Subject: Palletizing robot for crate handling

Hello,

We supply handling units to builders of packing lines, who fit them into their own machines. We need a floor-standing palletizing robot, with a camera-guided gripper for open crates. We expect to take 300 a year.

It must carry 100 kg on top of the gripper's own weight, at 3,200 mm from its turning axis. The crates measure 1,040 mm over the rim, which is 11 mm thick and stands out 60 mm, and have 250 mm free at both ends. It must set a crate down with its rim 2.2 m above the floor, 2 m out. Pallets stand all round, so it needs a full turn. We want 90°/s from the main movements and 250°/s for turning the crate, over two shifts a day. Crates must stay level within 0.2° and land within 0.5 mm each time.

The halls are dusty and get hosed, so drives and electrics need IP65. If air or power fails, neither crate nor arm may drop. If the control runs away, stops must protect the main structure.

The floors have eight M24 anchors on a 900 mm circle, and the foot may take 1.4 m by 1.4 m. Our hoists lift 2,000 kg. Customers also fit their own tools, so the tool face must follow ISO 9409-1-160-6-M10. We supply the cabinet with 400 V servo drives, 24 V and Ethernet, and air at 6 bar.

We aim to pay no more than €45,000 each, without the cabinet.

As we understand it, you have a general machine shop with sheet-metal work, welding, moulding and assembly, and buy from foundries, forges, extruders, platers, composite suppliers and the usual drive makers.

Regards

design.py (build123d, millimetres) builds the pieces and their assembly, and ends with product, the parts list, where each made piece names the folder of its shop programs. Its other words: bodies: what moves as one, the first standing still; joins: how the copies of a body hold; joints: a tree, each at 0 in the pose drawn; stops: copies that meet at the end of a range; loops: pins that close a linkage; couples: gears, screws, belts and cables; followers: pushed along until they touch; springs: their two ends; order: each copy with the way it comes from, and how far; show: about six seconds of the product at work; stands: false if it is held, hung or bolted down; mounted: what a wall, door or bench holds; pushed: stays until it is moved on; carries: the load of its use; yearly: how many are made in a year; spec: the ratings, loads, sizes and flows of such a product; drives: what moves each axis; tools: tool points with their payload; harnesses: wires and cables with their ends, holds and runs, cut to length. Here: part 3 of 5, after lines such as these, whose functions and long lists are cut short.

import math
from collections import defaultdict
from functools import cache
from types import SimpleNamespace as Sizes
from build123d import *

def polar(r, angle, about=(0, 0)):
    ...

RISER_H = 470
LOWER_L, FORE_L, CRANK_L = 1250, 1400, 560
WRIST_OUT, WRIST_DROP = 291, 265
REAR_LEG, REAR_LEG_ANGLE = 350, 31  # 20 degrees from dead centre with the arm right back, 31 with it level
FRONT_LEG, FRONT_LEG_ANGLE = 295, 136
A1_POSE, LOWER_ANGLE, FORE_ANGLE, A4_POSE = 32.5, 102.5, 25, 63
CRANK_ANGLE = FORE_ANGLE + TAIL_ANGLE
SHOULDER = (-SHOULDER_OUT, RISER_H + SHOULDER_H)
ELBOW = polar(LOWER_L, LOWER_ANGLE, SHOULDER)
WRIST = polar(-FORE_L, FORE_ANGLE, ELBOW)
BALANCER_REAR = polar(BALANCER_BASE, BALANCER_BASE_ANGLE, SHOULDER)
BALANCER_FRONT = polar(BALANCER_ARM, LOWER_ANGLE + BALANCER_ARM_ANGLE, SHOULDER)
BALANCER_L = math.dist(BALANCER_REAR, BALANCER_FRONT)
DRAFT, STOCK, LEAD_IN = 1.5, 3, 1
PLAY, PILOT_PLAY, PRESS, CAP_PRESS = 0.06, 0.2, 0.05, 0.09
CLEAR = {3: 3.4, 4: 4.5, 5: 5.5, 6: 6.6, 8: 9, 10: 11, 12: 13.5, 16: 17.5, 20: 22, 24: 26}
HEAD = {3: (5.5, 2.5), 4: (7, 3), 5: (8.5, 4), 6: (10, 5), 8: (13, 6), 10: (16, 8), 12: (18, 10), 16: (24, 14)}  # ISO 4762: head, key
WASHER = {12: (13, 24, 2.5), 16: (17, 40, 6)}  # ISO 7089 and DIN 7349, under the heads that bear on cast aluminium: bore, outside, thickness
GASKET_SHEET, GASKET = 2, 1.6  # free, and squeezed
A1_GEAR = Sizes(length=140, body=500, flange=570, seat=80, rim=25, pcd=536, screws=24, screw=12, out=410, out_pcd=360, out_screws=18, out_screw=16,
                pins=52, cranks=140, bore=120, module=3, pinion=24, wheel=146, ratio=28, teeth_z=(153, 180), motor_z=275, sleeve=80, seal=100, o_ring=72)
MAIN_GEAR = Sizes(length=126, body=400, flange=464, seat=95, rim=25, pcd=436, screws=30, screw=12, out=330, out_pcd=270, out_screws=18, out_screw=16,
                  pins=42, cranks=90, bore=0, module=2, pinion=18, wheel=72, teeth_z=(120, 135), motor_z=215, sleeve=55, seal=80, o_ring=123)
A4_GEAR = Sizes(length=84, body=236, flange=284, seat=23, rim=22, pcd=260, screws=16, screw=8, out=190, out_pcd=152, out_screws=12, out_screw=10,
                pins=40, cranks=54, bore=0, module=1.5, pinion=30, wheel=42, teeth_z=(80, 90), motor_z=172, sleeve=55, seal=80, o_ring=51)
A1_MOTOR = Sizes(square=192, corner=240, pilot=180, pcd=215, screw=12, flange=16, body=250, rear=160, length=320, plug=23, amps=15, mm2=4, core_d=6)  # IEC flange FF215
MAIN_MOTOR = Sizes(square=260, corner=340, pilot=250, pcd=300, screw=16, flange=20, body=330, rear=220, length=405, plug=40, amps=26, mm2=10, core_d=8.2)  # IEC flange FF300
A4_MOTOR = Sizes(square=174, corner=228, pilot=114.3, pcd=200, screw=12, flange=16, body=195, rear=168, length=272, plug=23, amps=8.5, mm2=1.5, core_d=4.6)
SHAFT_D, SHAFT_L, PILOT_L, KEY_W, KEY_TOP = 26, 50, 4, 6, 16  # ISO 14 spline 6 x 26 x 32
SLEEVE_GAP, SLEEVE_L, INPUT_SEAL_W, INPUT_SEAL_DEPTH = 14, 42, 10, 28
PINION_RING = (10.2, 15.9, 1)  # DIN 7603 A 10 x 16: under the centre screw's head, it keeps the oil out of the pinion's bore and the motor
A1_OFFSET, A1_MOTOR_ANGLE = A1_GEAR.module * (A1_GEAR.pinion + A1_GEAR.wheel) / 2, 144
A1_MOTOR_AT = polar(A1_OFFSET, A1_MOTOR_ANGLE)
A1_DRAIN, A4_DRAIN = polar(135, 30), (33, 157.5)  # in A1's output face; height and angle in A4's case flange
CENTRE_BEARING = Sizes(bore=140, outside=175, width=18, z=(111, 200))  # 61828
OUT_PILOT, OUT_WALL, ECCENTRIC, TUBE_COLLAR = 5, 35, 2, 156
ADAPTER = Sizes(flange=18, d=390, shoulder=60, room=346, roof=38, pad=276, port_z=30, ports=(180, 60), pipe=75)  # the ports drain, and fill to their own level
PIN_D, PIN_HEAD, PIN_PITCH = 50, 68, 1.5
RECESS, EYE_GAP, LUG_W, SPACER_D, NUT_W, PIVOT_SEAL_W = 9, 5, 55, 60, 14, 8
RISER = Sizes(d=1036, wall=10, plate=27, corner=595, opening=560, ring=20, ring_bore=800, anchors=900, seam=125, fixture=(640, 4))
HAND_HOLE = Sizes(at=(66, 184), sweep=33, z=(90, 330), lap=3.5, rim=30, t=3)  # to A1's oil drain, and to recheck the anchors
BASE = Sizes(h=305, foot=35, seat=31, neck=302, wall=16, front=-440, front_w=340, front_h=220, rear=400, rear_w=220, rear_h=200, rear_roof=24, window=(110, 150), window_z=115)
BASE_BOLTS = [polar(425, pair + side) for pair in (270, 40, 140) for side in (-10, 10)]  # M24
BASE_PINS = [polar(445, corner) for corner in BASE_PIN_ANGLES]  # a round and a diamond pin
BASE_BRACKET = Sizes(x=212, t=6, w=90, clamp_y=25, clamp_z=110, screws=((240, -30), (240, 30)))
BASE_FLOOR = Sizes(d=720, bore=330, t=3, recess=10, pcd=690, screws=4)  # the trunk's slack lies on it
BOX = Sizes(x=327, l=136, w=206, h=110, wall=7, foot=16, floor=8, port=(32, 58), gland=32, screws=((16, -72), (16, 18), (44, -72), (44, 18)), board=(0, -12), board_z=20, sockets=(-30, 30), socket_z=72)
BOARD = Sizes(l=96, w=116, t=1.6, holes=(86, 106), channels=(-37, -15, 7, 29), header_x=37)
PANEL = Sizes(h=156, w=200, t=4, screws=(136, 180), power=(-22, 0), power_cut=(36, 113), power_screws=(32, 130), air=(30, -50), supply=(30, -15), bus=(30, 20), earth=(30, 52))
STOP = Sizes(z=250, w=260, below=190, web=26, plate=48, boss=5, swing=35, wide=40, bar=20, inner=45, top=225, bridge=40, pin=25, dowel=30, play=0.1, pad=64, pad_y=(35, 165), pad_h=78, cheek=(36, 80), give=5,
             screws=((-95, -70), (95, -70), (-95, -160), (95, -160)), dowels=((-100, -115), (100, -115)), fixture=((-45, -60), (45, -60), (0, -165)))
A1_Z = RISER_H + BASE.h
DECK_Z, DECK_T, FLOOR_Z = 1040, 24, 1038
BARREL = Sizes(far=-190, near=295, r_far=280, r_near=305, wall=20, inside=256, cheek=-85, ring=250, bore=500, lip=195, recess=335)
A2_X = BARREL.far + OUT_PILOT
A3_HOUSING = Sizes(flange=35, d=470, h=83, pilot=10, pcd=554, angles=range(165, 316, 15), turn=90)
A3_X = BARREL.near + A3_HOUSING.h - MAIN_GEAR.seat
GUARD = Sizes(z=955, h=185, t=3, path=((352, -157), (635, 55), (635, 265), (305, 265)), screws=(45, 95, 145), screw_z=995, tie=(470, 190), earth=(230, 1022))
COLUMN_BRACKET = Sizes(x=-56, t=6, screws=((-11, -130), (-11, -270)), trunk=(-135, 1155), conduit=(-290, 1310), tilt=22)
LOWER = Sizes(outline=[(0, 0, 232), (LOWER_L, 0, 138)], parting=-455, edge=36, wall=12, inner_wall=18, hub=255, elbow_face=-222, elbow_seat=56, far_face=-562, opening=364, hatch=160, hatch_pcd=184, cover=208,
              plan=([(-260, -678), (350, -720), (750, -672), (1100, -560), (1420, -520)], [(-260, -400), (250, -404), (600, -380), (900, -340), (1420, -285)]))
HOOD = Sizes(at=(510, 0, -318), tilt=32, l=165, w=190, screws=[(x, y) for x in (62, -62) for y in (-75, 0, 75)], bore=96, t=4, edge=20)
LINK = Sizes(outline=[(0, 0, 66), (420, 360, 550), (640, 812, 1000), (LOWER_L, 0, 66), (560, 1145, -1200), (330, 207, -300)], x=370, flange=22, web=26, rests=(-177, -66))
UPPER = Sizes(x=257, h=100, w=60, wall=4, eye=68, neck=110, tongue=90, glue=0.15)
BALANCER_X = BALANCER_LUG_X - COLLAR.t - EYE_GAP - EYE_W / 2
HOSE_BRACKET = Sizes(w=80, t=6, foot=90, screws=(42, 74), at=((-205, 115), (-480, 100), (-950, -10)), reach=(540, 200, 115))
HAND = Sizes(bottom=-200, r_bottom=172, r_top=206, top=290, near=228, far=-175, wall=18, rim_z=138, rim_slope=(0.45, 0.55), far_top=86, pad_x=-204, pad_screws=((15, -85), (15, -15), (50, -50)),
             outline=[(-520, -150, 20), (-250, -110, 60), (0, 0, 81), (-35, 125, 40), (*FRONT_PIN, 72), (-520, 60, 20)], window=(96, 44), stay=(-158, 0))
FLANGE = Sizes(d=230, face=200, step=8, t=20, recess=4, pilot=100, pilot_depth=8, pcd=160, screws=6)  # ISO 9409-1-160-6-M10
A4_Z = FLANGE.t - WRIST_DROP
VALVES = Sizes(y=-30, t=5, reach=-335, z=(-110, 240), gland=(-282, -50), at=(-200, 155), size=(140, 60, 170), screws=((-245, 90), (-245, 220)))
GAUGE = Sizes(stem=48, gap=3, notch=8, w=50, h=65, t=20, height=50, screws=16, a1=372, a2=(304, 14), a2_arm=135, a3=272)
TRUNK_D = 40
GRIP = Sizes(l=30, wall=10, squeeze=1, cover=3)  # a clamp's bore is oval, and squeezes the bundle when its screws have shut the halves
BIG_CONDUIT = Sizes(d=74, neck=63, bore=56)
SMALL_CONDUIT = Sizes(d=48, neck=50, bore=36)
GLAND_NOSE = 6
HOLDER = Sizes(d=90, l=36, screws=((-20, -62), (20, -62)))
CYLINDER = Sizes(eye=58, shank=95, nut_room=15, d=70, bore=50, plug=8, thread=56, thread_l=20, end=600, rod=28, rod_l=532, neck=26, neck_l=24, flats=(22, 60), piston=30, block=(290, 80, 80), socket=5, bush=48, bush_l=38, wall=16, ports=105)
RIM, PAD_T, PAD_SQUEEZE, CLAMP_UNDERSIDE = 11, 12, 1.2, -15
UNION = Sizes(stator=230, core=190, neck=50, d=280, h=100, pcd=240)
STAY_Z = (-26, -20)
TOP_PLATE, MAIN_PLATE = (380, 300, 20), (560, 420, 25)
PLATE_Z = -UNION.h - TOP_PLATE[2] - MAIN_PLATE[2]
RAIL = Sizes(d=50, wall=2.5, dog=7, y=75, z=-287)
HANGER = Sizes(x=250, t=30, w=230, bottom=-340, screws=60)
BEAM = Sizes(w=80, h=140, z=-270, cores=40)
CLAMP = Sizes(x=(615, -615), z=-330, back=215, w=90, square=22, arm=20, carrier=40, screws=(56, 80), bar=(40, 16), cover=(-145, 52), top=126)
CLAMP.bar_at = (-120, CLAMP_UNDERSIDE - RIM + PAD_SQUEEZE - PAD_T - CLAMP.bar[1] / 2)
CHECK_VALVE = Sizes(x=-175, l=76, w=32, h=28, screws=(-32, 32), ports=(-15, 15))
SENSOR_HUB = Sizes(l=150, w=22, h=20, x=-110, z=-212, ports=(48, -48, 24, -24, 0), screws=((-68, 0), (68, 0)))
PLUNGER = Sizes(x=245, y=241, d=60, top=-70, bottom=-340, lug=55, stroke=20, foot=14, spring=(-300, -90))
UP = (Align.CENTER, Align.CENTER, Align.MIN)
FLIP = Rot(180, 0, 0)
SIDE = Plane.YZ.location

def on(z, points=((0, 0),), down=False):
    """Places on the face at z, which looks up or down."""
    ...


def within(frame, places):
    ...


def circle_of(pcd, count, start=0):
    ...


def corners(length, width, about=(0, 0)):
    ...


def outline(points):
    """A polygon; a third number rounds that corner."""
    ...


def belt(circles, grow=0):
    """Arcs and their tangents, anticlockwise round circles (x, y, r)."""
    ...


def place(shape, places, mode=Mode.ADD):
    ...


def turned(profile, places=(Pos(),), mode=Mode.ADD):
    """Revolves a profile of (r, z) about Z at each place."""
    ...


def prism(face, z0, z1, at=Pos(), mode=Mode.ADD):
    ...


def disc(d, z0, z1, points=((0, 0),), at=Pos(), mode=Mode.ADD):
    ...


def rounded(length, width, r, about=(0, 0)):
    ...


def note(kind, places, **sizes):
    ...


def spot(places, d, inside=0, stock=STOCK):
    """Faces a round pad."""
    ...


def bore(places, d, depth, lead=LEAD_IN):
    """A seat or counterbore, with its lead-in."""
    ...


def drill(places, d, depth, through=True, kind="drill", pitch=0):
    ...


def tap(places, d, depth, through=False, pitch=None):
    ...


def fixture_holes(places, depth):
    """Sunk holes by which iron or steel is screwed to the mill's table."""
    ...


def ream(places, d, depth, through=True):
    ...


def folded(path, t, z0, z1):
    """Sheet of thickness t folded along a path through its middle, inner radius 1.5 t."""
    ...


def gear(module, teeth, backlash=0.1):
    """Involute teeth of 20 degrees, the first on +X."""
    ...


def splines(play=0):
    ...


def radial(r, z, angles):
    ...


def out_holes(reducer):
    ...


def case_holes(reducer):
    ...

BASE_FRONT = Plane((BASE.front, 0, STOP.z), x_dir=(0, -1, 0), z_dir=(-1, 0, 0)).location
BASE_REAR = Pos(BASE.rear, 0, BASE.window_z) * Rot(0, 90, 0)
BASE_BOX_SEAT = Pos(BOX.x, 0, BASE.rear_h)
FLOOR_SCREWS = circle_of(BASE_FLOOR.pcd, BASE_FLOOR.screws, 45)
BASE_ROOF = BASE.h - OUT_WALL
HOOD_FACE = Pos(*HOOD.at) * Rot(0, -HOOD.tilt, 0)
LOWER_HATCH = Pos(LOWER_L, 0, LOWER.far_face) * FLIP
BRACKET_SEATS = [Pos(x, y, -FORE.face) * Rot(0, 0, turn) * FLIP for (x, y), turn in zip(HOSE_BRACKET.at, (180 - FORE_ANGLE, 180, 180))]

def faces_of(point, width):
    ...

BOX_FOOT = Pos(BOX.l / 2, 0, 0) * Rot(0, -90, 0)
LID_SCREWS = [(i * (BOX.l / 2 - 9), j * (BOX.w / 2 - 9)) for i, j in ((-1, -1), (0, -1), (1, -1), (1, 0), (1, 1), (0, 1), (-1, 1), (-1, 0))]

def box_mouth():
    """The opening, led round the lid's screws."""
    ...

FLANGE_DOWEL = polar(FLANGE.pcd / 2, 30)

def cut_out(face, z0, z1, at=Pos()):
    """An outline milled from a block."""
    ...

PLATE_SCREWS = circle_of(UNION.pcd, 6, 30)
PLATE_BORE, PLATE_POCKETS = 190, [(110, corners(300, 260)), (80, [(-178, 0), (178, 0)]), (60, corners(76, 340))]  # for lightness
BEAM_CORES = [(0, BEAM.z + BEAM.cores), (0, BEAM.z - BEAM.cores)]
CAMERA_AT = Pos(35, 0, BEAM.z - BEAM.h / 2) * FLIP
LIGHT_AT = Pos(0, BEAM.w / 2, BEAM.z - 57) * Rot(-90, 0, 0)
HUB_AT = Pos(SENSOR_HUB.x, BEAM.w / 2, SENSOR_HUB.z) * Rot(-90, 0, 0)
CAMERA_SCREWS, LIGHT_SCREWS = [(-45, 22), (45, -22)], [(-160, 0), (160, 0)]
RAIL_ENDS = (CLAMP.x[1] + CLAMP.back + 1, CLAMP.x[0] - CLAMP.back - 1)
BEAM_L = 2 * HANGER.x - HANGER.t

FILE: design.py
BEAM_OUTLINE = [(way * y, BEAM.z + way * z) for way in (1, -1) for y, z in ((37, -70), (40, -67), (40, -44), (30, -44), (30, -36), (40, -36), (40, 36), (30, 36), (30, 44), (40, 44), (40, 67), (37, 70))]
BEAM_ROOMS = [corners(72, 60, (0, BEAM.z)), corners(72, 16, (0, BEAM.z + 58)), corners(60, 11, (0, BEAM.z - 55.5))]
RAIL_HOLES = [x for way in (1, -1) for x in (way * HANGER.x, way * (CLAMP.x[0] - CLAMP.back - CLAMP.carrier / 2))]


def make_rail():
    with BuildPart() as rail:
        with BuildSketch(Plane.YZ.offset(RAIL_ENDS[0])):
            Circle(RAIL.d / 2)
            Circle(RAIL.d / 2 - RAIL.wall, mode=Mode.SUBTRACT)
        extrude(amount=RAIL_ENDS[1] - RAIL_ENDS[0])
        drill([Pos(x, RAIL.d / 2, 0) * Rot(-90, 0, 0) for x in RAIL_HOLES], RAIL.dog, RAIL.wall + 1)  # for the set screws' dog points
    return rail.part


def make_camera_beam():
    with BuildPart() as beam:
        prism(outline(BEAM_OUTLINE), -BEAM_L / 2, BEAM_L / 2, SIDE)
        for room in BEAM_ROOMS:
            prism(outline(room), -BEAM_L / 2, BEAM_L / 2, SIDE, Mode.SUBTRACT)
        tap([SIDE * end for core in BEAM_CORES for end in faces_of(core, BEAM_L)], 12, 26)
        tap(within(CAMERA_AT, on(0, CAMERA_SCREWS)), 6, 10, True)
        tap(within(LIGHT_AT, on(0, LIGHT_SCREWS)), 6, 10, True)
        tap(within(HUB_AT, on(0, SENSOR_HUB.screws)), 4, 4, True)
    return beam.part


# ================================================================ Plate and sheet
def blank(face, t, holes=(), z=0, at=Pos()):
    """A flat piece with its cut holes, given as (diameter, places)."""
    note("blank", [], t=t, z=z, at=at)
    prism(face, z, z + t, at)
    for d, points in holes:
        disc(d, z, z + t, points, mode=Mode.SUBTRACT)


def round_face(d):
    return Face(Wire.make_circle(d / 2))


def rolled(r0, r1, z0, z1, sweep, corner):
    """A patch of a cylinder's wall about +X, its corners rounded."""
    patch = Rot(0, 0, -sweep / 2) * Solid.revolve(Plane.XZ * outline([(r0, z0), (r1, z0), (r1, z1), (r0, z1)]), sweep, Axis.Z)
    return patch.fillet(corner, patch.edges().sort_by(SortBy.LENGTH)[:4])


HAND_HOLES = [Rot(0, 0, a - RISER.seam + 90) for a in HAND_HOLE.at]
HAND_HOLE_SCREWS = [at for z in HAND_HOLE.z for at in radial(RISER.d / 2, z, [way * (HAND_HOLE.sweep + HAND_HOLE.lap) / 2 for way in (1, -1)])]


def make_riser_shell():
    """Its seam lies on +Y."""
    r = RISER.d / 2
    with BuildPart() as shell:
        with BuildSketch():
            Circle(r)
            Circle(r - RISER.wall, mode=Mode.SUBTRACT)
        extrude(amount=RISER_H - RISER.plate)
        place(rolled(r - RISER.wall - 1, r + 1, *HAND_HOLE.z, HAND_HOLE.sweep, HAND_HOLE.rim / 2), HAND_HOLES, Mode.SUBTRACT)
        tap([hole * at for hole in HAND_HOLES for at in HAND_HOLE_SCREWS], 8, RISER.wall + 0.1, True)
    return shell.part


def make_riser_cover():
    h, r = HAND_HOLE, RISER.d / 2
    with BuildPart() as cover:
        add(rolled(r, r + h.t, h.z[0] - h.rim, h.z[1] + h.rim, h.sweep + 2 * h.lap, h.rim / 2))
        drill([at * Pos(0, 0, h.t) for at in HAND_HOLE_SCREWS], CLEAR[8], h.t + 0.1)
    return cover.part


def make_riser_ring():
    with BuildPart() as ring:  # for eight anchor studs, tightened through the open top before the robot is set on
        blank(round_face(RISER.d - 2 * RISER.wall - 0.4), RISER.ring, [(RISER.ring_bore, [(0, 0)]), (CLEAR[24], circle_of(RISER.anchors, 8))])
    return ring.part


def make_riser_plate():
    """Faced flat within 0.2, tapped and reamed on the welded riser."""
    with BuildPart() as plate:
        blank(outline([(*p, 8) for p in circle_of(2 * RISER.corner, 8, 22.5)]), RISER.plate + STOCK, [(RISER.opening, [(0, 0)])], -RISER.plate)
        fixture_holes(on(STOCK, circle_of(*RISER.fixture)), RISER.plate + STOCK)
        spot(on(0), 2 * RISER.corner + 10, inside=RISER.opening - 10)
        tap(on(0, BASE_BOLTS), 24, RISER.plate, True)
        ream(on(0, BASE_PINS), 20, RISER.plate)
    return plate.part


def halved(face, bore_d):
    """One of two halves that close round a gland's neck, with a notch for its nose."""
    return split(face - round_face(bore_d) - Pos(bore_d / 2, 0) * round_face(GLAND_NOSE + 2 * PILOT_PLAY), Plane.YZ).face()


def make_hood_plate():
    with BuildPart() as plate:
        blank(halved(belt(rounded(HOOD.l, HOOD.w, 18)), BIG_CONDUIT.neck + PILOT_PLAY), HOOD.t, [(CLEAR[8], HOOD.screws[:3])])
    return plate.part


def make_head_cover():
    with BuildPart() as cover:
        blank(halved(round_face(LOWER.cover), SMALL_CONDUIT.neck + PILOT_PLAY), HOOD.t, [(CLEAR[6], circle_of(LOWER.hatch_pcd, 6, -60)[:3])])
    return cover.part


def make_base_floor():
    with BuildPart() as floor:
        blank(round_face(BASE_FLOOR.d), BASE_FLOOR.t, [(BASE_FLOOR.bore, [(0, 0)]), (CLEAR[6], FLOOR_SCREWS)])
    return floor.part


def make_connector_panel():
    p = PANEL
    with BuildPart() as panel:
        blank(belt(rounded(p.h, p.w, 8)), p.t, [(CLEAR[6], corners(*p.screws) + [p.earth]), (16.3, [p.air, p.supply, p.bus])])
        prism(belt(rounded(*p.power_cut, 3, p.power)), 0, p.t, mode=Mode.SUBTRACT)  # for a size 24 B bulkhead housing
        tap(on(p.t, corners(*p.power_screws, p.power)), 4, p.t, True)
    return panel.part


def make_box_lid():
    with BuildPart() as lid:
        blank(belt(rounded(BOX.l, BOX.w, 10)), 3, [(CLEAR[4], LID_SCREWS)])
    return lid.part


def make_lid_gasket():
    with BuildPart() as gasket:
        blank((belt(rounded(BOX.l, BOX.w, 10)) - belt(box_mouth())).face(), GASKET_SHEET, [(CLEAR[4], LID_SCREWS)])
    return gasket.part


def make_box_gasket():
    length = BASE.rear - BOX.x
    with BuildPart() as gasket:
        blank(belt(rounded(length, BOX.w - 16, 6, (length / 2, 0))), GASKET_SHEET, [(CLEAR[6], BOX.screws), (BOX.gland + 14, [BOX.port])])
    return gasket.part


def make_panel_gasket():
    with BuildPart() as gasket:
        blank((belt(rounded(PANEL.h, PANEL.w, 8)) - belt(rounded(*BASE.window, 15))).face(), GASKET_SHEET, [(CLEAR[6], corners(*PANEL.screws))])
    return gasket.part


def make_top_plate():
    with BuildPart() as plate:
        cut_out(belt(rounded(*TOP_PLATE[:2], 8)), -UNION.h - TOP_PLATE[2], -UNION.h)
        bore(on(-UNION.h), PLATE_BORE, TOP_PLATE[2] + 0.5, 0)
        drill(on(-UNION.h, PLATE_SCREWS), CLEAR[10], TOP_PLATE[2])
    return plate.part


BAR_SCREWS = [(CLAMP.bar_at[0] + way * 10, CLAMP.bar_at[1]) for way in (1, -1)]


def make_clamp_arm():
    with BuildPart() as arm:
        cut_out(belt([(-136, -52, 4), (34, -44, 12), (0, 4, 46), (-70, -18, 14), (-100, -21, -12), (-136, -39, 4)]), 0, CLAMP.arm)
        drill(on(CLAMP.arm), CLAMP.square, CLAMP.arm)
        prism(outline(corners(CLAMP.square + 0.05, CLAMP.square + 0.05)), 0, CLAMP.arm, mode=Mode.SUBTRACT)
        drill(on(CLAMP.arm, BAR_SCREWS), CLEAR[6], CLAMP.arm)
    return arm.part


def make_jaw_bar():
    with BuildPart() as bar:
        prism(outline(corners(*CLAMP.bar, CLAMP.bar_at)), -CLAMP.w / 2 - 1, CLAMP.w / 2 + 1)
        tap([end for point in BAR_SCREWS for end in faces_of(point, CLAMP.w + 2)], 6, 14)
    return bar.part


GUARD_LEG = Plane((*GUARD.path[0], GUARD.z), x_dir=Vector(*GUARD.path[1]) - Vector(*GUARD.path[0]), z_dir=(0, 0, 1)).location * Rot(90, 0, 0)


def make_guard_wall():
    with BuildPart() as wall:
        folded(GUARD.path, GUARD.t, GUARD.z, GUARD.z + GUARD.h)
        prism(outline([(-10, -1), (250, -1), (120, 22, 260), (2, 130, 12), (60, GUARD.h + 1), (-10, GUARD.h + 1)]), -5, 5, GUARD_LEG, Mode.SUBTRACT)
        pierce(CLEAR[6], [GUARD.earth], x=GUARD.path[1][0])
    return wall.part


def make_guard_floor():
    """Folded about Z, which is the product's -y."""
    t, (first, second, third, _) = GUARD.t, GUARD.path
    x, z, inside = BARREL.near + t / 2, GUARD.z + t / 2, t / 2 + 0.1
    slope = (second[1] - first[1]) / (second[0] - first[0])
    along = lambda px: (px, second[1] + slope * (px - second[0]) + inside * math.hypot(1, slope))
    with BuildPart() as floor:
        folded([(x, GUARD.screw_z + 22), (x, z), (second[0], z)], t, -third[1], 45)
        plan = [(280, -45), (340, -45), along(560), (*along(second[0] - inside), 8), (second[0] - inside, third[1] - inside, 8), (400, third[1] - inside), (340, 160), (280, 160)]
        prism(outline(plan), 900, 1100, Rot(-90, 0, 0), Mode.INTERSECT)
        for y in GUARD.screws:
            disc(CLEAR[8], 280, 300, at=Pos(0, GUARD.screw_z, -y) * Rot(0, 90, 0), mode=Mode.SUBTRACT)
        disc(8, 900, 1000, [(GUARD.tie[0], GUARD.tie[1] + side) for side in (-10, 10)], Rot(-90, 0, 0), Mode.SUBTRACT)
    return floor.part


def pierce(d, points, x=None, y=None):
    """Holes through the leg of a bracket that lies at x, or at y; points are (along the leg, z)."""
    for along, z in points:
        disc(d, -5, 5, at=Pos(x, along, z) * Rot(0, 90, 0) if y is None else Pos(along, y, z) * Rot(90, 0, 0), mode=Mode.SUBTRACT)


def hose_bracket(reach):
    b = HOSE_BRACKET
    with BuildPart() as bracket:
        folded([(b.foot, b.t / 2), (0, b.t / 2), (0, reach - HOLDER.d / 2 - 2)], b.t, -b.w / 2, b.w / 2)
        pierce(CLEAR[10], [(x, 0) for x in b.screws], y=b.t / 2)
        tap([Pos(b.t / 2, reach + v, u) * Rot(0, 90, 0) for u, v in HOLDER.screws], 6, b.t, True)
    return bracket.part


def make_elbow_hose_bracket():
    return hose_bracket(HOSE_BRACKET.reach[0])


def make_middle_hose_bracket():
    return hose_bracket(HOSE_BRACKET.reach[1])


def make_front_hose_bracket():
    return hose_bracket(HOSE_BRACKET.reach[2])


def make_valve_bracket():
    v, x = VALVES, HAND.pad_x - VALVES.t / 2
    with BuildPart() as bracket:
        folded([(x, 72), (x, v.y), (v.reach, v.y)], v.t, *v.z)
        prism(outline([(73, 0), (73, v.z[1] + 1), (12, v.z[1] + 1)]), x - 5, x + 5, SIDE, Mode.SUBTRACT)
        pierce(CLEAR[8], HAND.pad_screws, x=x)
        pierce(CLEAR[6], v.screws, y=v.y)
        pierce(SMALL_CONDUIT.neck + 0.5, [v.gland], y=v.y)
    return bracket.part


def clamp_screws(d):
    return [(0, way * (d / 2 + 10)) for way in (1, -1)]


BASE_CLAMP = Pos(BASE_BRACKET.x + BASE_BRACKET.t / 2, BASE_BRACKET.clamp_y, BASE_BRACKET.clamp_z) * SIDE
COLUMN_CLAMPS = [SIDE * Pos(*at, COLUMN_BRACKET.x + COLUMN_BRACKET.t / 2) * Rot(0, 0, turn) for at, turn in ((COLUMN_BRACKET.trunk, 180), (COLUMN_BRACKET.conduit, 90 + COLUMN_BRACKET.tilt))]


def make_base_cable_bracket():
    """Folded about Z, which is level."""
    b, z = BASE_BRACKET, BASE_ROOF - BASE_BRACKET.t / 2
    with BuildPart() as bracket:
        folded([(b.screws[0][0] + 14, z), (b.x, z), (b.x, b.clamp_z - 44)], b.t, -b.w / 2, b.w / 2)
        pierce(CLEAR[8], b.screws, y=z)
        tap(within(Plane.XZ.location.inverse() * BASE_CLAMP, on(0, clamp_screws(TRUNK_D))), 6, b.t, True)
    return bracket.part


def make_column_cable_bracket():
    """Folded about Z, which is the product's -y."""
    b, frame = COLUMN_BRACKET, Plane.XZ.location.inverse()
    z = FLOOR_Z + b.t / 2
    with BuildPart() as bracket:
        folded([(b.screws[0][0] + 22, z), (b.x, z), (b.x, 1360)], b.t, 100, 370)
        prism(outline([(-100, 1030), (-100, 1210, 20), (-225, 1362, 15), (-368, 1305, 15), (-300, 1090), (-300, 1030)]), -100, 100, frame * SIDE, Mode.INTERSECT)
        pierce(CLEAR[8], [(x, -y) for x, y in b.screws], y=z)
        for clamp, d in zip(COLUMN_CLAMPS, (TRUNK_D, BIG_CONDUIT.d)):
            tap(within(frame * clamp, on(0, clamp_screws(d))), 6, b.t, True)
    return bracket.part


def make_converter_board():
    with BuildPart() as board:
        Box(BOARD.l, BOARD.w, BOARD.t, align=UP)
        with GridLocations(*BOARD.holes, 2, 2):
            Hole(1.6)
    return board.part


# ================================================================ Bought parts
def ring(bore_d, outside, width):
    with BuildPart() as part:
        turned([(bore_d / 2, 0), (outside / 2, 0), (outside / 2, width), (bore_d / 2, width)])
    return part.part


def hexagon(flats):
    return outline(circle_of(flats / math.cos(math.radians(30)), 6))


def shank(d, length):
    return [(0, -length), (d / 2 - 0.6, -length), (d / 2, 0.6 - length), (d / 2, 0)]


@cache
def cap_screw(d, length):
    head, key = HEAD[d]
    with BuildPart() as screw:
        turned([*shank(d, length), (head / 2, 0), (head / 2, 0.9 * d), (head / 2 - 0.09 * d, d), (0, d)])
        prism(hexagon(key), 0.45 * d, d, mode=Mode.SUBTRACT)
    return screw.part


def hex_screw(d, length, flats, head):
    with BuildPart() as screw:
        turned([*shank(d, length), (0, 0)])
        prism(hexagon(flats), 0, head)
    return screw.part


def set_screw(d, length, dog=0):
    with BuildPart() as screw:
        turned([*shank(d, length - dog), (0, 0)])
        if dog:
            disc(RAIL.dog - 0.2, -length, 0)
        prism(hexagon(d / 2), -d / 2, 0, mode=Mode.SUBTRACT)
    return screw.part


def threaded_rod(d, length):
    with BuildPart() as rod:
        turned([*shank(d, length), (0, 0)])
    return rod.part


def hex_nut(d, flats, height):
    with BuildPart() as nut:
        prism(hexagon(flats), 0, height)
        disc(d, 0, height, mode=Mode.SUBTRACT)
    return nut.part


def fitting(d, length, flats, nose, height, passage=0):
    """A threaded fitting: nipple, gauge cartridge, socket or coupling."""
    with BuildPart() as part:
        add(hex_screw(d, length, flats, height / 3))
        turned([(0, 0), (nose / 2, 0), (nose / 2, height, nose / 6), (0, height)])
        if passage:
            disc(passage, -length, height, mode=Mode.SUBTRACT)
    return part.part


def gauge_cartridge():
    with BuildPart() as part:
        add(fitting(12, 12, 17, 15, 30))
        turned([(0, -GAUGE.stem), (1.5, 1.5 - GAUGE.stem), (1.5, 6 - GAUGE.stem), (4.5, 6 - GAUGE.stem), (4.5, 0), (0, 0)])
    return part.part


def oil_plug(d):
    with BuildPart() as plug:
        turned([*shank(d, 12), (d / 2 + 2.5, 0), (d / 2 + 2.5, 4), (0, 4)])
        prism(hexagon(d / 2), -3, 4, mode=Mode.SUBTRACT)
    return plug.part


def dowel(d, length):
    r = d / 2 + 0.01  # m6
    with BuildPart() as pin:
        turned([(0, 0), (r - 1, 0), (r, 3), (r, length - 3), (r - 1, length), (0, length)])
    return pin.part


def lip_seal(shaft, outside, width):
    a, b = shaft / 2, outside / 2
    with BuildPart() as seal:
        turned([(a + 1, 0), (b, 0), (b, width), (b - 2, width), (b - 2, 2), (a + 3, 2), (a + 3, width - 1), (a, width - 1), (a, width - 3), (a + 1, width - 4)])
    return seal.part


def u_cup(inside, outside, groove):
    """It opens toward z = 0. Each lip is a tenth of the section over size, and the heel runs clear."""
    a, b, h = inside / 2, outside / 2, groove - 0.1
    flank = lambda r, out: [(r - out, 0.6), *((r + out * (b - a) / 10, z) for z in (0.6, 0.6 * h)), *((r - out * 0.2, z) for z in (0.7 * h, h))]
    with BuildPart() as seal:
        turned([((a + b) / 2, h / 2), *flank(b, 1), *flank(a, -1)[::-1]])
    return seal.part


def pressure_gauge():
    with BuildPart() as gauge:
        add(hex_screw(12, 12, 17, 8))
        turned([(0, 8), (20, 8, 3), (20, 32), (18, 32), (18, 30), (0, 30)])
    return gauge.part


def taper_ring(bore_d, outside, width, cup):
    """Cone with its rollers, or cup, of a tapered roller bearing; the cone's broad side is at the top."""
    r, edge = bore_d / 2, 1.5
    low, high = (r + (outside - bore_d) / 2 * f for f in (0.62, 0.84))
    with BuildPart() as part:
        turned([(low + 0.04, 0), (outside / 2, 0), (outside / 2, width), (high + 0.04, width)] if cup else [(r, 0), (low, 0), (high, width), (r + edge, width), (r, width - edge)])
    return part.part


def lock_nut():
    with BuildPart() as nut:
        turned([(PIN_D / 2, 0), (30.5, 0), (35, 3), (35, NUT_W - 4), (31, NUT_W - 4), (31, NUT_W, 2), (PIN_D / 2, NUT_W)])
        with PolarLocations(35, 4):
            Box(5, 6, 2 * NUT_W, mode=Mode.SUBTRACT)
    return nut.part


def o_ring(bore_d, cord):
    with BuildPart() as part:
        Torus((bore_d + cord) / 2, cord / 2)
    return part.part


def levels(reducer):
    """Inside a reducer: its scale, and where the output flange, the discs and the hold flange end."""
    k = reducer.length / MAIN_GEAR.length
    return k, round(40 * k), round(88 * k), round(117 * k)


A4_DRAIN_SEAT, = radial(A4_GEAR.flange / 2 - 1, A4_DRAIN[0], A4_DRAIN[1:])


def reducer_case(reducer):
    (k, a, b, _), r, body = levels(reducer), reducer.out / 2, (reducer.body - PLAY) / 2
    start, rim = round(9 * k), reducer.seat + reducer.rim
    with BuildPart() as case:
        turned([(r + 18 * k, start), (body - 1, start), (body, start + 1), (body, reducer.seat), (reducer.flange / 2, reducer.seat), (reducer.flange / 2, rim), (body, rim), (body, reducer.length),
                (r + 18 * k, reducer.length), (r + 18 * k, b), (r + 12 * k, b), (r + 12 * k, a), (r + 18 * k, a)])
        disc(10 * k, a + 2, b - 2, circle_of(reducer.out + 24 * k, reducer.pins))
        disc(CLEAR[reducer.screw], reducer.seat, rim, case_holes(reducer), mode=Mode.SUBTRACT)
        add(Pos(0, 0, reducer.o_ring - 2) * ring(reducer.body - 4.8, reducer.body, 4), mode=Mode.SUBTRACT)
        if reducer is A4_GEAR:
            turned([(0, 2), (9, 2), (9, 0), (5, 0), (5, -15), (3, -15), (3, -40), (0, -40)], [A4_DRAIN_SEAT], Mode.SUBTRACT)
    return case.part


def posts(reducer):
    return circle_of(reducer.out - 100 * levels(reducer)[0], 3, 60)


def reducer_carrier(reducer):
    k, a, b, c = levels(reducer)
    with BuildPart() as carrier:
        disc(reducer.out - PLAY, 0, a)
        disc(64 * k, a, b, posts(reducer))
        disc(reducer.out - PLAY, b, c)
        disc(40 * k + 0.1, a - 14 * k, c, circle_of(2 * reducer.cranks, 3), mode=Mode.SUBTRACT)
        disc(reducer.bore or 44 * k, 0 if reducer.bore else b, c, mode=Mode.SUBTRACT)
        disc(reducer.out_screw, 0, 1.8 * reducer.out_screw, out_holes(reducer), mode=Mode.SUBTRACT)
        if reducer.bore:
            disc(CENTRE_BEARING.outside, CENTRE_BEARING.z[0], c, mode=Mode.SUBTRACT)
            disc(16, 0, a, [A1_DRAIN], mode=Mode.SUBTRACT)
    return carrier.part


def cycloid_disc(reducer, phase):
    """One lobe fewer than the ring has pins; the two discs' lobes stand half a pitch apart."""
    (k, a, b, _), n = levels(reducer), reducer.pins
    r, half = reducer.out / 2 + 12 * k, (b - a) / 4 - 0.05

    def flank(sixths):
        t = 60 * sixths / (n - 1)
        pin, throw = Vector(polar(r, t)), Vector(polar(ECCENTRIC * k, n * t))
        return pin - throw - (pin - throw * n).normalized() * (5 * k + 0.3)

    with BuildPart() as part:
        lobes = Wire([Edge.make_three_point_arc(flank(i - 1), flank(i), flank(i + 1)) for i in range(0, 6 * (n - 1), 2)])
        prism(Face(lobes), -half, half, Rot(0, 0, phase * 90 / (n - 1)))
        disc(70 * k, -half, half, posts(reducer), mode=Mode.SUBTRACT)
        disc(56 * k + 0.1, -half, half, circle_of(2 * reducer.cranks, 3), mode=Mode.SUBTRACT)
        disc(reducer.bore + 20, -half, half, mode=Mode.SUBTRACT)
    return part.part


def crankshaft(reducer):
    k, a, b, c = levels(reducer)
    with BuildPart() as shaft:
        disc(40 * k, a - 13.8 * k, c + 4)
        disc(56 * k, a + 0.2, (a + b) / 2, [(ECCENTRIC * k, 0)])
        disc(56 * k, (a + b) / 2, b - 0.2, [(-ECCENTRIC * k, 0)])
        if reducer.bore:
            disc(2 * reducer.cranks - 153, c + 3, c + 16)
        else:
            prism(gear(reducer.module, reducer.wheel), *reducer.teeth_z, Rot(0, 0, 180 / reducer.wheel))
    return shaft.part


def centre_gear():
    g, (low, high) = A1_GEAR, CENTRE_BEARING.z
    with BuildPart() as wheel:
        prism(gear(g.module, g.wheel), *g.teeth_z)
        add(Pos(0, 0, g.teeth_z[0] + 12) * ring(190, 390, 20), mode=Mode.SUBTRACT)
        disc(152, low + CENTRE_BEARING.width, high)
        disc(CENTRE_BEARING.bore, low + 1, high + CENTRE_BEARING.width - 1)
        disc(g.bore + 4, low, high + CENTRE_BEARING.width, mode=Mode.SUBTRACT)
    return wheel.part


def main_bearing(reducer):
    k = levels(reducer)[0]
    return ring(reducer.out, reducer.out + 36 * k, round(19 * k))


def output_seal(reducer):
    k = levels(reducer)[0]
    return lip_seal(reducer.out - 0.6, reducer.out + 36 * k, round(10 * k))


def octagon(flats, corner):
    return outline([p for x, y in corners(flats, flats) for p in [(x, y - math.copysign(corner, y)), (x - math.copysign(corner, x), y)][::1 if x * y > 0 else -1]])

def motor_housing(motor):
    m, groove = motor, motor.pcd / math.sqrt(8) - HEAD[motor.screw][0] / 2 - 5
    with BuildPart() as housing:
        prism(belt(rounded(m.square, m.square, 0.1 * m.square)), 0, m.body)
        for x, y in corners(2 * groove + 100, 2 * groove + 100):  # ways to the flange screws
            prism(belt(rounded(100, 100, 14, (x, y))), m.flange, m.body, mode=Mode.SUBTRACT)
        for z in (m.flange + 22, m.body - 32):  # seams of the end shields
            prism(outline(corners(400, 400)) - outline(corners(m.square - 3, m.square - 3)), z, z + 2, mode=Mode.SUBTRACT)
        flutes = [Rot(0, 0, a) * Pos(m.square / 2, k * (groove - 8) / 2, m.flange + 23) for a in range(0, 360, 90) for k in range(-2, 3)]
        place(Solid.make_box(3, 4, m.body - m.flange - 54, Plane((-1.5, -2, 0))), flutes, Mode.SUBTRACT)
        prism(octagon(m.rear, max(m.rear - 2 * groove, 0.2 * m.rear)), m.body, m.length)
        chamfer(housing.edges().group_by(Axis.Z)[-1], 6)
        turned([(0, m.length), (22, m.length), (22, m.length + 12), (28, m.length + 12), (28, m.length + 26, 4), (0, m.length + 26)])  # cap over the shaft's end
        disc(m.pilot - PLAY, -PILOT_L, 0)
        r = 0.4 * m.square
        turned([(0, -PILOT_L), (20.1, -PILOT_L), (20.1, 6), (40, 6), (40, 24), (r, 24), (r, m.body - 26), (40, m.body - 26), (40, m.body - 8), (24, m.body - 8), (24, m.body), (60, m.body), (60, m.body + 36),
                (35, m.body + 36), (35, m.length - 8), (0, m.length - 8)], mode=Mode.SUBTRACT)
        disc(CLEAR[m.screw], 0, m.flange, circle_of(m.pcd, 4, 45), mode=Mode.SUBTRACT)
    return housing.part


def motor_stator(motor):
    r, inner, end = 0.4 * motor.square, 0.25 * motor.square, motor.body - 30
    with BuildPart() as stator:
        turned([(inner + 5, 28, 6), (r - 6, 28, 6), (r - 6, 50), (r, 50), (r, end - 22), (r - 6, end - 22), (r - 6, end, 6), (inner + 5, end, 6), (inner + 5, end - 22), (inner, end - 22), (inner, 50), (inner + 5, 50)])
    return stator.part


def motor_rotor(motor):
    r, end, shaft = 0.25 * motor.square - 1, motor.body - 52, SHAFT_D / 2 - 0.01
    with BuildPart() as rotor:
        turned([(0, -SHAFT_L), (shaft - 1, -SHAFT_L), (shaft, 1 - SHAFT_L), (shaft, -PILOT_L), (19.98, -PILOT_L), (19.98, 24.1), (24, 24.1), (24, 50), (r, 50), (r, end), (24, end), (24, end + 25.9), (19.98, end + 25.9),
                (19.98, motor.body + 36), (10, motor.body + 36), (10, motor.length - 10), (0, motor.length - 10)])
        prism(outline(splines(0.01)), 2 - SHAFT_L, -PILOT_L - 4)
        disc(10, -SHAFT_L, 28 - SHAFT_L, mode=Mode.SUBTRACT)
    return rotor.part


def socket_mouth(size):
    return Pos(size + 3, 0, size / 2 + 10.5)


def angle_socket(size):
    with BuildPart() as socket:
        prism(belt(rounded(size + 5, size + 5, 4)), 0, size + 12)
        disc(size, 0, size, at=socket_mouth(size) * Rot(0, -90, 0))
    return socket.part


def buffer(d, length):
    with BuildPart() as part:
        turned([*shank(10, 20), (d / 2, 0), (d / 2 - 1, length, 8), (0, length)])
    return part.part


def oil_pipe():
    with BuildPart() as pipe:
        turned([*shank(12, 12), (8.5, 0), (8.5, ADAPTER.pipe), (0, ADAPTER.pipe)])
        prism(hexagon(19), ADAPTER.pipe - 10, ADAPTER.pipe)
        turned([(0, -12), (4, -12), (4, ADAPTER.pipe - 14), (6, ADAPTER.pipe - 14), (6, ADAPTER.pipe), (0, ADAPTER.pipe)], mode=Mode.SUBTRACT)
    return pipe.part


def diamond_pin():
    """Its head bears only along X, square to the line between the two pins."""
    with BuildPart() as pin:
        prism(outline([(-15, 0), (0, -7), (15, 0), (0, 7)]), RISER.plate - 1, 50)
        disc(20, 0, 50, mode=Mode.INTERSECT)
        disc(20 + PRESS, 0, RISER.plate - 1)
    return pin.part


def accumulator():
    with BuildPart() as part:
        turned([(4, -12), (9, -12), (9, 0), (18, 0), (18, 18), (60, 18, 41), (60, 140, 47), (12, 140), (12, 156), (0, 156), (0, 134), (54, 134, 42), (54, 24, 36), (4, 24)])
    return part.part


def clamp_plate(d, t):
    with BuildPart() as plate:
        prism(belt(rounded(GRIP.l, d + 40, 5)), 0, t)
        disc(CLEAR[6], 0, t, clamp_screws(d), mode=Mode.SUBTRACT)
    return plate.part


def clamp_half(d):
    with BuildPart() as half:
        add(clamp_plate(d, d / 2 + GRIP.wall))
        disc(d, -GRIP.l, GRIP.l, at=Pos(0, 0, (d + GRIP.squeeze) / 2 + GRIP.wall) * Rot(0, 90, 0), mode=Mode.SUBTRACT)
    return half.part


def conduit_holder():
    with BuildPart() as holder:
        turned([(SMALL_CONDUIT.d / 2, 0, 4), (HOLDER.d / 2, 0, 6), (HOLDER.d / 2, HOLDER.l, 6), (SMALL_CONDUIT.d / 2, HOLDER.l, 4)])
        prism(belt(rounded(60, 42, 6, (0, -52))), 0, 14)
        disc(CLEAR[6], 0, 14, HOLDER.screws, mode=Mode.SUBTRACT)
    return holder.part


def gland(conduit):
    r, inner = conduit.d / 2 + 8, conduit.bore / 2 - 1
    with BuildPart() as part:
        turned([(inner, -14), (conduit.neck / 2, -14), (conduit.neck / 2, 0), (r, 0), (r, 24, 4), (conduit.d / 2, 24), (conduit.d / 2, 3), (inner, 3)])
    return part.part


def flanged_sleeve():
    with BuildPart() as part:
        turned([(4.3, 0), (6, 0), (6, 8), (9.5, 8), (9.5, 9.5), (4.3, 9.5)])
    return part.part


def gland_half(conduit):
    """Its groove takes the edge of a cover, and its nose keeps it from turning there."""
    r, neck, inner = conduit.d / 2 + 8, conduit.neck / 2, conduit.bore / 2 - 1
    with BuildPart() as half:
        turned([(inner, -10), (neck + 6, -10), (neck + 6, -HOOD.t - 0.2), (neck, -HOOD.t - 0.2), (neck, 0), (r, 0), (r, 24, 4), (conduit.d / 2, 24), (conduit.d / 2, 3), (inner, 3)])
        disc(GLAND_NOSE, -HOOD.t - 1, 1, [(neck, 0)])
        split(bisect_by=Plane.YZ)
    return half.part


def power_socket():
    with BuildPart() as socket:
        prism(belt(rounded(45, 140, 4)), 0, 4)
        prism(belt(rounded(43, 120, 5)), 4, 29)
        prism(belt(rounded(34, 111, 3)), -14, 0)
        prism(belt(rounded(35, 112, 3)), 14, 29, mode=Mode.SUBTRACT)
        disc(CLEAR[4], 0, 4, corners(*PANEL.power_screws), mode=Mode.SUBTRACT)
    return socket.part


VALVE_FRONT = VALVES.y - VALVES.t / 2 - VALVES.size[1]
VALVE_INLETS = [(-235, 215), (-235, 150), (-205, 98)]
VALVE_OUTLETS = [(-180, 215), (-180, 175), (-180, 135), (-180, 95)]


def valve_terminal():
    back = Plane.XZ.location * Pos(0, 0, VALVES.t / 2 - VALVES.y)
    depth = VALVES.size[1]
    with BuildPart() as part:
        prism(belt(rounded(VALVES.size[0], VALVES.size[2], 6, VALVES.at)), 0, depth - 14, back)
        for z in (98, 155, 212):
            prism(belt(rounded(VALVES.size[0] - 10, 48, 8, (VALVES.at[0], z))), depth - 14, depth, back)
            prism(Pos(-160, z) * hexagon(32), depth, depth + 14, back)
        disc(22, depth, depth + 10, VALVE_INLETS, back)
        disc(16, -6, 0, VALVE_OUTLETS, back)
        disc(6, 0, 14, VALVES.screws, back, Mode.SUBTRACT)
    return part.part


STATOR_PORTS = [(-135, y, -26) for y in (106, 82, 57, 34)]
ROTOR_PORTS = [(x, UNION.d / 2 + 6, -75) for x in (60, 36, -60, -36, 12, -12)]


def union_stator():
    with BuildPart() as stator:
        turned([(UNION.core / 2 + 0.05, -2), (UNION.stator / 2, -2, 2), (UNION.stator / 2, 0.1 - UNION.neck), (UNION.core / 2 + 0.05, 0.1 - UNION.neck)])
        prism(belt(rounded(72, 36, 6, (-140, 0))), *STAY_Z)
        disc(CLEAR[8], *STAY_Z, [HAND.stay], mode=Mode.SUBTRACT)
        prism(outline([(-135, 21), (-100, 21), (-55, 96), (-70, 118), (-135, 118)]), -44, -8)
    return stator.part


def union_rotor():
    with BuildPart() as rotor:
        turned([(35, 6), (FLANGE.pilot / 2 - 0.03, 6), (FLANGE.pilot / 2 - 0.03, 0), (UNION.core / 2 + 4, 0), (UNION.core / 2 + 4, -1.9), (UNION.core / 2, -1.9), (UNION.core / 2, -UNION.neck),
                (UNION.d / 2, -UNION.neck, 3), (UNION.d / 2, -UNION.h), (35, -UNION.h)])
        prism(belt(rounded(150, 36, 4, (0, UNION.d / 2 - 12))), -92, -58)
        disc(CLEAR[10], -UNION.h, 0, circle_of(FLANGE.pcd, FLANGE.screws), mode=Mode.SUBTRACT)
        disc(18, -UNION.h, -30, circle_of(FLANGE.pcd, FLANGE.screws), mode=Mode.SUBTRACT)
        disc(10, -UNION.h, 24 - UNION.h, PLATE_SCREWS, mode=Mode.SUBTRACT)
        disc(10.02, -12, 0, [FLANGE_DOWEL], mode=Mode.SUBTRACT)
    return rotor.part


VALVE_SEAT = Pos(CHECK_VALVE.x, CLAMP.top) * Rot(-90, 0, 0)
VALVE_SCREWS = [(x, 0) for x in CHECK_VALVE.screws]
CLAMP_SOCKET = Pos(-100, CLAMP.top + 10) * Rot(-90, 0, 0)


def clamp_body():
    """Z is the clamp's shaft, Y is up."""
    half = CLAMP.w / 2
    with BuildPart() as body:
        prism(outline([(-CLAMP.back, CLAMP_UNDERSIDE), (-85, CLAMP_UNDERSIDE), (-80, -34, 6), (105, -34, 30), (105, 98, 18), (-45, 104, 10), (-62, CLAMP.top, 8), (-CLAMP.back, CLAMP.top)]), -half, half)
        for at in (Pos(), Pos(0, 0, -CLAMP.w - 5)):
            prism(belt(rounded(116, 116, 10, CLAMP.cover)), half, half + 5, at)
        disc(16, -half - 8, half + 8, corners(88, 88, CLAMP.cover))
        for head in (at for screw in corners(88, 88, CLAMP.cover) for at in faces_of(screw, CLAMP.w + 16)):
            prism(hexagon(8), -5, 0, head, Mode.SUBTRACT)
        prism(belt(rounded(44, 26, 4)), -10, 0, CLAMP_SOCKET)  # the cassette of the two jaw switches
        disc(4, -10, 0, VALVE_SCREWS, VALVE_SEAT, Mode.SUBTRACT)
        disc(36.1, -half, half, mode=Mode.SUBTRACT)
        with Locations(*faces_of((0, 0), CLAMP.w)), PolarLocations(68, 8, 30, 120):  # scale of the opening angle
            Box(22, 2, 1.2, mode=Mode.SUBTRACT)
        disc(8, -CLAMP.back, 18 - CLAMP.back, corners(*CLAMP.screws, (0, 50)), Rot(0, 90, 0), Mode.SUBTRACT)
    return body.part


def clamp_shaft():
    half, end = CLAMP.w / 2 + 1, CLAMP.w / 2 + CLAMP.arm
    with BuildPart() as shaft:
        disc(36, -half, half)
        prism(outline(corners(CLAMP.square, CLAMP.square)), -end, end)
        for way in (1, -1):
            disc(44, way * (half - 0.9), way * half)
            disc(8, way * (end - 18), way * end, mode=Mode.SUBTRACT)
    return shaft.part


def check_valve():
    v = CHECK_VALVE
    with BuildPart() as valve:
        prism(belt(rounded(v.l, v.w, 4)), 0, v.h)
        disc(CLEAR[4], 0, v.h, VALVE_SCREWS, mode=Mode.SUBTRACT)
    return valve.part


def sensor_hub():
    s = SENSOR_HUB
    with BuildPart() as hub:
        prism(belt(rounded(s.l, s.w, 4)), 0, 5)
        prism(belt(rounded(s.l - 28, s.w, 4)), 5, s.h)
        disc(CLEAR[4], 0, 5, s.screws, mode=Mode.SUBTRACT)
    return hub.part


SWITCH_AT = Pos(0, PLUNGER.d / 2 + 6, -250)


def crate_switch():
    """A band holds it on a plunger, whose rod it senses once the crate has pushed that up."""
    z = SWITCH_AT.position.Z
    with BuildPart() as switch:
        prism(belt(rounded(12, 14, 2)), -32, 0, SWITCH_AT)
        disc(PLUNGER.d + 1.2, z - 20, z - 12)
        disc(PLUNGER.d, z - 32, z, mode=Mode.SUBTRACT)
    return switch.part


def jaw_pad():
    with BuildPart() as pad:
        prism(outline(corners(CLAMP.bar[0], PAD_T, (CLAMP.bar_at[0], CLAMP.bar_at[1] + (CLAMP.bar[1] + PAD_T) / 2))), -CLAMP.w / 2, CLAMP.w / 2)
    return pad.part


def plunger_body():
    p, r, seat = PLUNGER, PLUNGER.d / 2, PLATE_Z + MAIN_PLATE[2]
    with BuildPart() as body:
        turned([(22, p.bottom), (r, p.bottom, 3), (r, p.top - 16), (r - 1, p.top - 15), (r, p.top - 14), (r, p.top, 3), (8, p.top), (8, p.spring[1]), (26, p.spring[1]), (26, p.spring[0] - 8),
                (8, p.spring[0] - 8), (8, p.bottom + p.foot), (22, p.bottom + p.foot)])
        prism(belt(rounded(44, 56, 6, (0, p.lug - 10))) - round_face(56), seat, seat + 14)
        disc(CLEAR[10], seat, seat + 14, [(0, p.lug)], mode=Mode.SUBTRACT)
    return body.part


def plunger_rod():
    p = PLUNGER
    with BuildPart() as rod:
        disc(15.9, p.bottom + p.foot - p.stroke, p.top + 36)
        disc(32, p.spring[0] - 4, p.spring[0])
        prism(hexagon(27), p.top, p.top + 20)
    return rod.part


def plunger_spring():
    (low, high), wire, turns = PLUNGER.spring, 2.5, 20
    with BuildPart() as spring:
        with BuildLine() as coil:
            Helix((high - low - wire) / turns, high - low - wire, 12, (0, 0, low + wire / 2))
        with BuildSketch(Plane(coil.line @ 0, z_dir=coil.line % 0)):
            Circle(wire / 2)
        sweep(path=coil.line, is_frenet=True)
    return spring.part


def camera():
    with BuildPart() as part:
        prism(belt(rounded(108, 68, 5)), 0, 6)
        prism(belt(rounded(66, 62, 5)), 6, 72)
        turned([(0, 72), (21, 72), (21, 86), (25, 86), (25, 102), (20, 102), (20, 98), (0, 98)])
        disc(CLEAR[6], 0, 6, CAMERA_SCREWS, mode=Mode.SUBTRACT)
    return part.part


def light_bar():
    with BuildPart() as part:
        prism(belt(rounded(340, 28, 3)), 0, 6)
        prism(belt(rounded(290, 28, 3)), 6, 40)
        for k in range(6):
            disc(26, 12, 15, at=Pos(45 * k - 112.5, 0, 22) * Rot(-90, 0, 0), mode=Mode.SUBTRACT)
        disc(CLEAR[6], 0, 6, LIGHT_SCREWS, mode=Mode.SUBTRACT)
    return part.part


def type_plate():
    wall = lambda z: HAND.r_bottom + 4 + (HAND.r_top - HAND.r_bottom - 4) * (z - HAND.bottom) / (HAND.top - HAND.bottom) + 0.05
    low, high = -115, -45
    with BuildPart() as plate:
        add(Rot(0, 0, -51) * Solid.revolve(Plane.XZ * outline([(wall(low), low), (wall(low) + 0.5, low), (wall(high) + 0.5, high), (wall(high), high)]), 39, Axis.Z))
    return plate.part


def carbon_tube():
    with BuildPart() as tube:
        with BuildSketch(Plane.YZ.offset(UPPER.neck)):
            RectangleRounded(UPPER.h, UPPER.w, 6)
            Rectangle(UPPER.h - 2 * UPPER.wall, UPPER.w - 2 * UPPER.wall, mode=Mode.SUBTRACT)
        extrude(amount=FORE_L - 2 * UPPER.neck)
    return tube.part


def side(point, angle=0, x=0):
    return SIDE * Pos(*point, x) * Rot(0, 0, angle)


AT_RISER = Rot(0, 0, RISER.seam - 90)
AT_BASE = Pos(0, 0, RISER_H) * Rot(0, 0, 90 - A1_POSE)
AT_LOWER, AT_CRANK = side(SHOULDER, LOWER_ANGLE), side(SHOULDER, CRANK_ANGLE)
AT_FORE, AT_BELL = side(ELBOW, FORE_ANGLE), side(ELBOW)
AT_ROD = side(polar(CRANK_L, CRANK_ANGLE, SHOULDER), LOWER_ANGLE)
AT_LINK = side(polar(REAR_LEG, REAR_LEG_ANGLE, SHOULDER), LOWER_ANGLE, LINK.x)
AT_UPPER = side(polar(FRONT_LEG, FRONT_LEG_ANGLE, WRIST), FORE_ANGLE, UPPER.x)
AT_HAND = Pos(0, WRIST[0] - WRIST_OUT, WRIST[1])
AT_TOOL = AT_HAND * Pos(0, 0, -WRIST_DROP) * Rot(0, 0, A4_POSE)
AT_A3_HOUSING = side(SHOULDER, 0, BARREL.near)
AT_BOX = AT_BASE * BASE_BOX_SEAT * Pos(0, 0, GASKET) * BOX_FOOT.inverse()
AT_BOX_GLAND, = within(AT_BOX * BOX_FOOT, on(0, [BOX.port], True))
AT_PANEL, AT_STOP = AT_BASE * BASE_REAR * Pos(0, 0, GASKET), AT_BASE * BASE_FRONT
AT_LEVER = AT_STOP * Pos(0, 0, STOP.web + PILOT_PLAY / 2) * Rot(0, 0, -STOP.swing)
AT_REAR_EYE = side(BALANCER_REAR, math.degrees(math.atan2(BALANCER_FRONT[1] - BALANCER_REAR[1], BALANCER_FRONT[0] - BALANCER_REAR[0])), BALANCER_X)
AT_CYLINDER = AT_REAR_EYE * Rot(0, 90, 0)
AT_PISTON = AT_CYLINDER * Pos(0, 0, BALANCER_L - CYLINDER.shank - CYLINDER.rod_l)
AT_BRACKETS = [AT_FORE * seat * Rot(90, 0, 0) for seat in BRACKET_SEATS]
AT_HOLDERS = [at * Pos(HOSE_BRACKET.t / 2, reach, 0) * Rot(0, 90, 0) for at, reach in zip(AT_BRACKETS, HOSE_BRACKET.reach)]
AT_GLANDS = [AT_LOWER * HOOD_FACE * Pos(0, 0, HOOD.t), AT_LOWER * LOWER_HATCH * Pos(0, 0, HOOD.t), AT_HAND * Pos(VALVES.gland[0], VALVES.y + VALVES.t / 2, VALVES.gland[1]) * Rot(-90, 0, 0)]
AT_CLAMPS = [AT_TOOL * Pos(x, 0, CLAMP.z) * Rot(0, 0, 180 * (x < 0)) * Rot(90, 0, 0) for x in CLAMP.x]

# Each axis: its sizes, where case and carrier stand and which bodies they ride on, the motor's place on the case, and the side and turn of its sockets.
AXES = {
    "A1": Sizes(kind="A1", gear=A1_GEAR, motor=A1_MOTOR, case=Pos(0, 0, A1_Z), carrier=AT_BASE * Pos(0, 0, BASE.h), case_on="column", carrier_on="base", offset=Pos(*A1_MOTOR_AT), sockets=(90, 0)),
    "A2": Sizes(kind="Main", gear=MAIN_GEAR, motor=MAIN_MOTOR, case=side(SHOULDER, LOWER_ANGLE, A2_X) * FLIP, carrier=side(SHOULDER, 0, A2_X) * FLIP, case_on="lower arm", carrier_on="column", offset=Pos(), sockets=(0, 0)),
    "A3": Sizes(kind="Main", gear=MAIN_GEAR, motor=MAIN_MOTOR, case=side(SHOULDER, A3_HOUSING.turn, A3_X), carrier=side(SHOULDER, CRANK_ANGLE, A3_X), case_on="column", carrier_on="crank", offset=Pos(), sockets=(-A3_HOUSING.turn, -50)),
    "A4": Sizes(kind="A4", gear=A4_GEAR, motor=A4_MOTOR, case=AT_HAND * Pos(0, 0, A4_Z), carrier=AT_TOOL * Pos(0, 0, FLANGE.t), case_on="wrist", carrier_on="flange", offset=Pos(), sockets=(180, 0)),
}
for drive in AXES.values():
    drive.motor_at = drive.case * drive.offset * Pos(0, 0, drive.gear.motor_z)
    drive.socket_at = [drive.motor_at * Rot(0, 0, drive.sockets[0]) * Pos(drive.motor.rear / 2, y, drive.motor.length - 32) * Rot(0, 90, 0) * Rot(0, 0, drive.sockets[1]) for y in (-drive.motor.plug - 3, 26)]

# ================================================================ Assembly, step by step
PLACES, BODIES, BOUGHT = defaultdict(list), defaultdict(list, base=[]), {}
ORDER, JOINS, JOINTS, COUPLES, LOOPS, SPRINGS, STOPS = [], [], [], [], [], [], []
BENCH = [ORDER]
X, Y, Z = Vector(1, 0, 0), Vector(0, 1, 0), Vector(0, 0, 1)
ORANGE, BLACK, CARBON = "#e4731e paint", "#19191c paint", "#2a2523 paint"


def way(at, direction=Z):
    return (at * Pos(direction)).position - at.position


def copies(name, body, *places):
    """Puts copies of a piece on a body, and gives their names."""
    names = [f"{name}-{len(PLACES[name]) + k + 1}" for k in range(len(places))]
    PLACES[name] += places
    BODIES[body] += names
    return names


def step(names, direction=None, travel=300, then=()):
    """then: further moves of the way out, for a place that can't be reached in a straight line."""
    moves = {} if direction is None else {"path": [direction * travel, *then]} if then else {"from": direction, "travel": travel}
    BENCH[-1].append({"put": names, **moves})


def fit(name, body, at, direction=None, travel=300, then=(), **joins):
    """One copy in a step of its own, with its joins to what is there."""
    copy, = copies(name, body, at)
    step([copy], direction, travel, then)
    JOINS.extend([copy, other, how] for how, other in joins.items())
    return copy


def screws(name, d, length, body, places, finish="blackened steel", singly=False, then=()):
    BOUGHT[name] = {"bought": f"ISO4762 M{d}x{length}", "finish": finish}
    SCREWS[name] = d, length
    for batch in [[at] for at in places] if singly else [places]:
        step(copies(name, body, *batch), way(batch[0]), length + 5, then)


def washered(name, d, length, body, places, singly=False):
    """Screws whose heads would bear on cast aluminium."""
    step(copies(f"Washer M{d}", body, *places), way(places[0]), 20)
    screws(name, d, length, body, [at * Pos(0, 0, WASHER[d][2]) for at in places], ORANGE, singly)


SCREWS = {}


def begin():
    BENCH.append([])


def mount(group, direction, travel=600):
    """Ends a sub-assembly and puts it on."""
    steps = BENCH.pop()
    BENCH[-1].append({"group": group, "steps": steps})
    step(["@" + group], direction, travel)


def hinge(name, on_body, moves, at, **more):
    JOINTS.append({"name": name, "type": "hinge", "on": on_body, "moves": moves, "at": at.position, "axis": way(at), **more})


def reducer(axis):
    """The bought cycloidal reducer of an axis, with its O-ring."""
    d = AXES[axis]
    g, (k, a, b, _) = d.gear, levels(d.gear)
    parts = copies(f"{d.kind} reducer case", d.case_on, d.case) + copies(f"{d.kind} reducer carrier", d.carrier_on, d.carrier)
    d.case_copy, d.carrier_copy = parts
    parts += copies(f"{d.kind} reducer bearing", d.case_on, d.case * Pos(0, 0, a - round(19 * k)), d.case * Pos(0, 0, b))
    parts += copies(f"{d.kind} reducer seal", d.case_on, d.case * Pos(0, 0, round(10 * k)))
    d.cranks, d.throw = [], (g.pins * (d.carrier.inverse() * d.case).orientation.Z - 90) % 360
    for n in range(3):
        at, body = d.carrier * Pos(*polar(g.cranks, 120 * n)) * Rot(0, 0, d.throw), f"{axis} crankshaft {n + 1}"
        d.cranks += copies(f"{d.kind} crankshaft", d.carrier_on if g.bore else body, at)
        if not g.bore:
            hinge(body, d.carrier_on, body, at * Pos(0, 0, b))
    for name, turn, z in (("front", d.throw, (3 * a + b) / 4), ("rear", d.throw + 180, (a + 3 * b) / 4)):
        at, body = d.carrier * Pos(*polar(ECCENTRIC * k, turn), z), f"{axis} {name} disc"
        parts += copies(f"{d.kind} {name} cycloid disc", d.carrier_on if g.bore else body, at)
        if not g.bore:
            hinge(body, f"{axis} crankshaft 1", body, at * Pos(g.cranks, 0, 0))
            COUPLES.append({"follows": body, "drive": f"{axis} crankshaft 1", "ratio": -1, "between": [parts[-1], d.cranks[0]], "unit": True})
    if g.bore:
        parts += copies("A1 centre gear", "A1 centre gear", d.case * Rot(0, 0, A1_MOTOR_ANGLE + 180 / g.wheel))
        parts += copies("A1 centre bearing", "base", d.case * Pos(0, 0, CENTRE_BEARING.z[0])) + copies("A1 centre bearing", "column", d.case * Pos(0, 0, CENTRE_BEARING.z[1]))
        hinge("A1 centre gear", "column", "A1 centre gear", d.case * Pos(0, 0, CENTRE_BEARING.z[1]))
        COUPLES.append({"follows": "A1 centre gear", "drive": axis, "ratio": -g.ratio, "between": ["A1 centre gear-1", d.cranks[0]], "unit": True})
    else:
        COUPLES.insert(0, {"follows": f"{axis} crankshaft 1", "drive": axis, "ratio": -g.pins, "between": [parts[-1], d.case_copy], "unit": True})
    step(parts + d.cranks)
    step(copies(f"{d.kind} case O-ring", d.case_on, d.case * Pos(0, 0, g.o_ring)), way(d.case) * (1 if g.o_ring > g.seat else -1), 120)


def motor(axis, housing):
    """Input seal, then the servomotor with its pinion, then its four screws."""
    d = AXES[axis]
    g, m, at, rotor = d.gear, d.motor, d.motor_at, f"{axis} rotor"
    spin = d.case * d.offset * Rot(0, 0, A1_MOTOR_ANGLE) if g.bore else d.carrier * Rot(0, 0, -d.throw * g.wheel / g.pinion)
    fit("A1 input seal" if g.bore else "Input seal", d.case_on, at * Pos(0, 0, INPUT_SEAL_W - INPUT_SEAL_DEPTH) * FLIP, way(at), press=housing)
    begin()
    d.by = copies(f"{d.kind} motor housing", d.case_on, at) + copies(f"{d.kind} motor rotor", rotor, spin * Pos(0, 0, g.motor_z))
    d.socket_copies = copies("Main power socket" if m is MAIN_MOTOR else f"{d.kind} motor socket", d.case_on, d.socket_at[0]) + copies(f"{d.kind} motor socket", d.case_on, d.socket_at[1])
    step(d.by + d.socket_copies + copies(f"{d.kind} motor stator", d.case_on, at) + copies(f"{d.kind} motor bearing", d.case_on, at * Pos(0, 0, 6), at * Pos(0, 0, m.body - 26))
         + copies(f"{d.kind} motor brake", d.case_on, at * Pos(0, 0, m.body)) + copies(f"{d.kind} motor resolver", d.case_on, at * Pos(0, 0, m.body + 40)))
    gear_copy = fit(f"{d.kind} pinion", rotor, spin, -way(at), 80)
    length = 5 * round((g.motor_z - SHAFT_L - g.teeth_z[0] + 21) / 5)
    tip = spin * Pos(0, 0, g.teeth_z[0] - 1) * FLIP
    fit("Pinion sealing ring", rotor, tip, way(tip), 20)
    screws(f"{d.kind} pinion screw", 10, length, rotor, [tip * Pos(0, 0, PINION_RING[2])])
    mount(f"{axis} motor", way(at))
    screws(f"{d.kind} motor screw", m.screw, 5 * round((m.flange + 1.5 * m.screw) / 5), d.case_on, within(at, on(m.flange, circle_of(m.pcd, 4, 45))), "zinc steel")
    hinge(rotor, d.case_on, rotor, at)
    if g.bore:
        COUPLES.append({"follows": rotor, "drive": "A1 centre gear", "ratio": -g.wheel / g.pinion, "between": [gear_copy, "A1 centre gear-1"]})
    else:
        ratio = -g.wheel / g.pinion - 1 / g.pins
        COUPLES.append({"follows": rotor, "drive": f"{axis} crankshaft 1", "ratio": ratio, "between": [gear_copy, d.cranks[0]], "planet": True})
        COUPLES.extend({"follows": f"{axis} crankshaft {n + 1}", "drive": rotor, "ratio": 1 / ratio, "between": [d.cranks[n], gear_copy], "planet": True} for n in (1, 2))
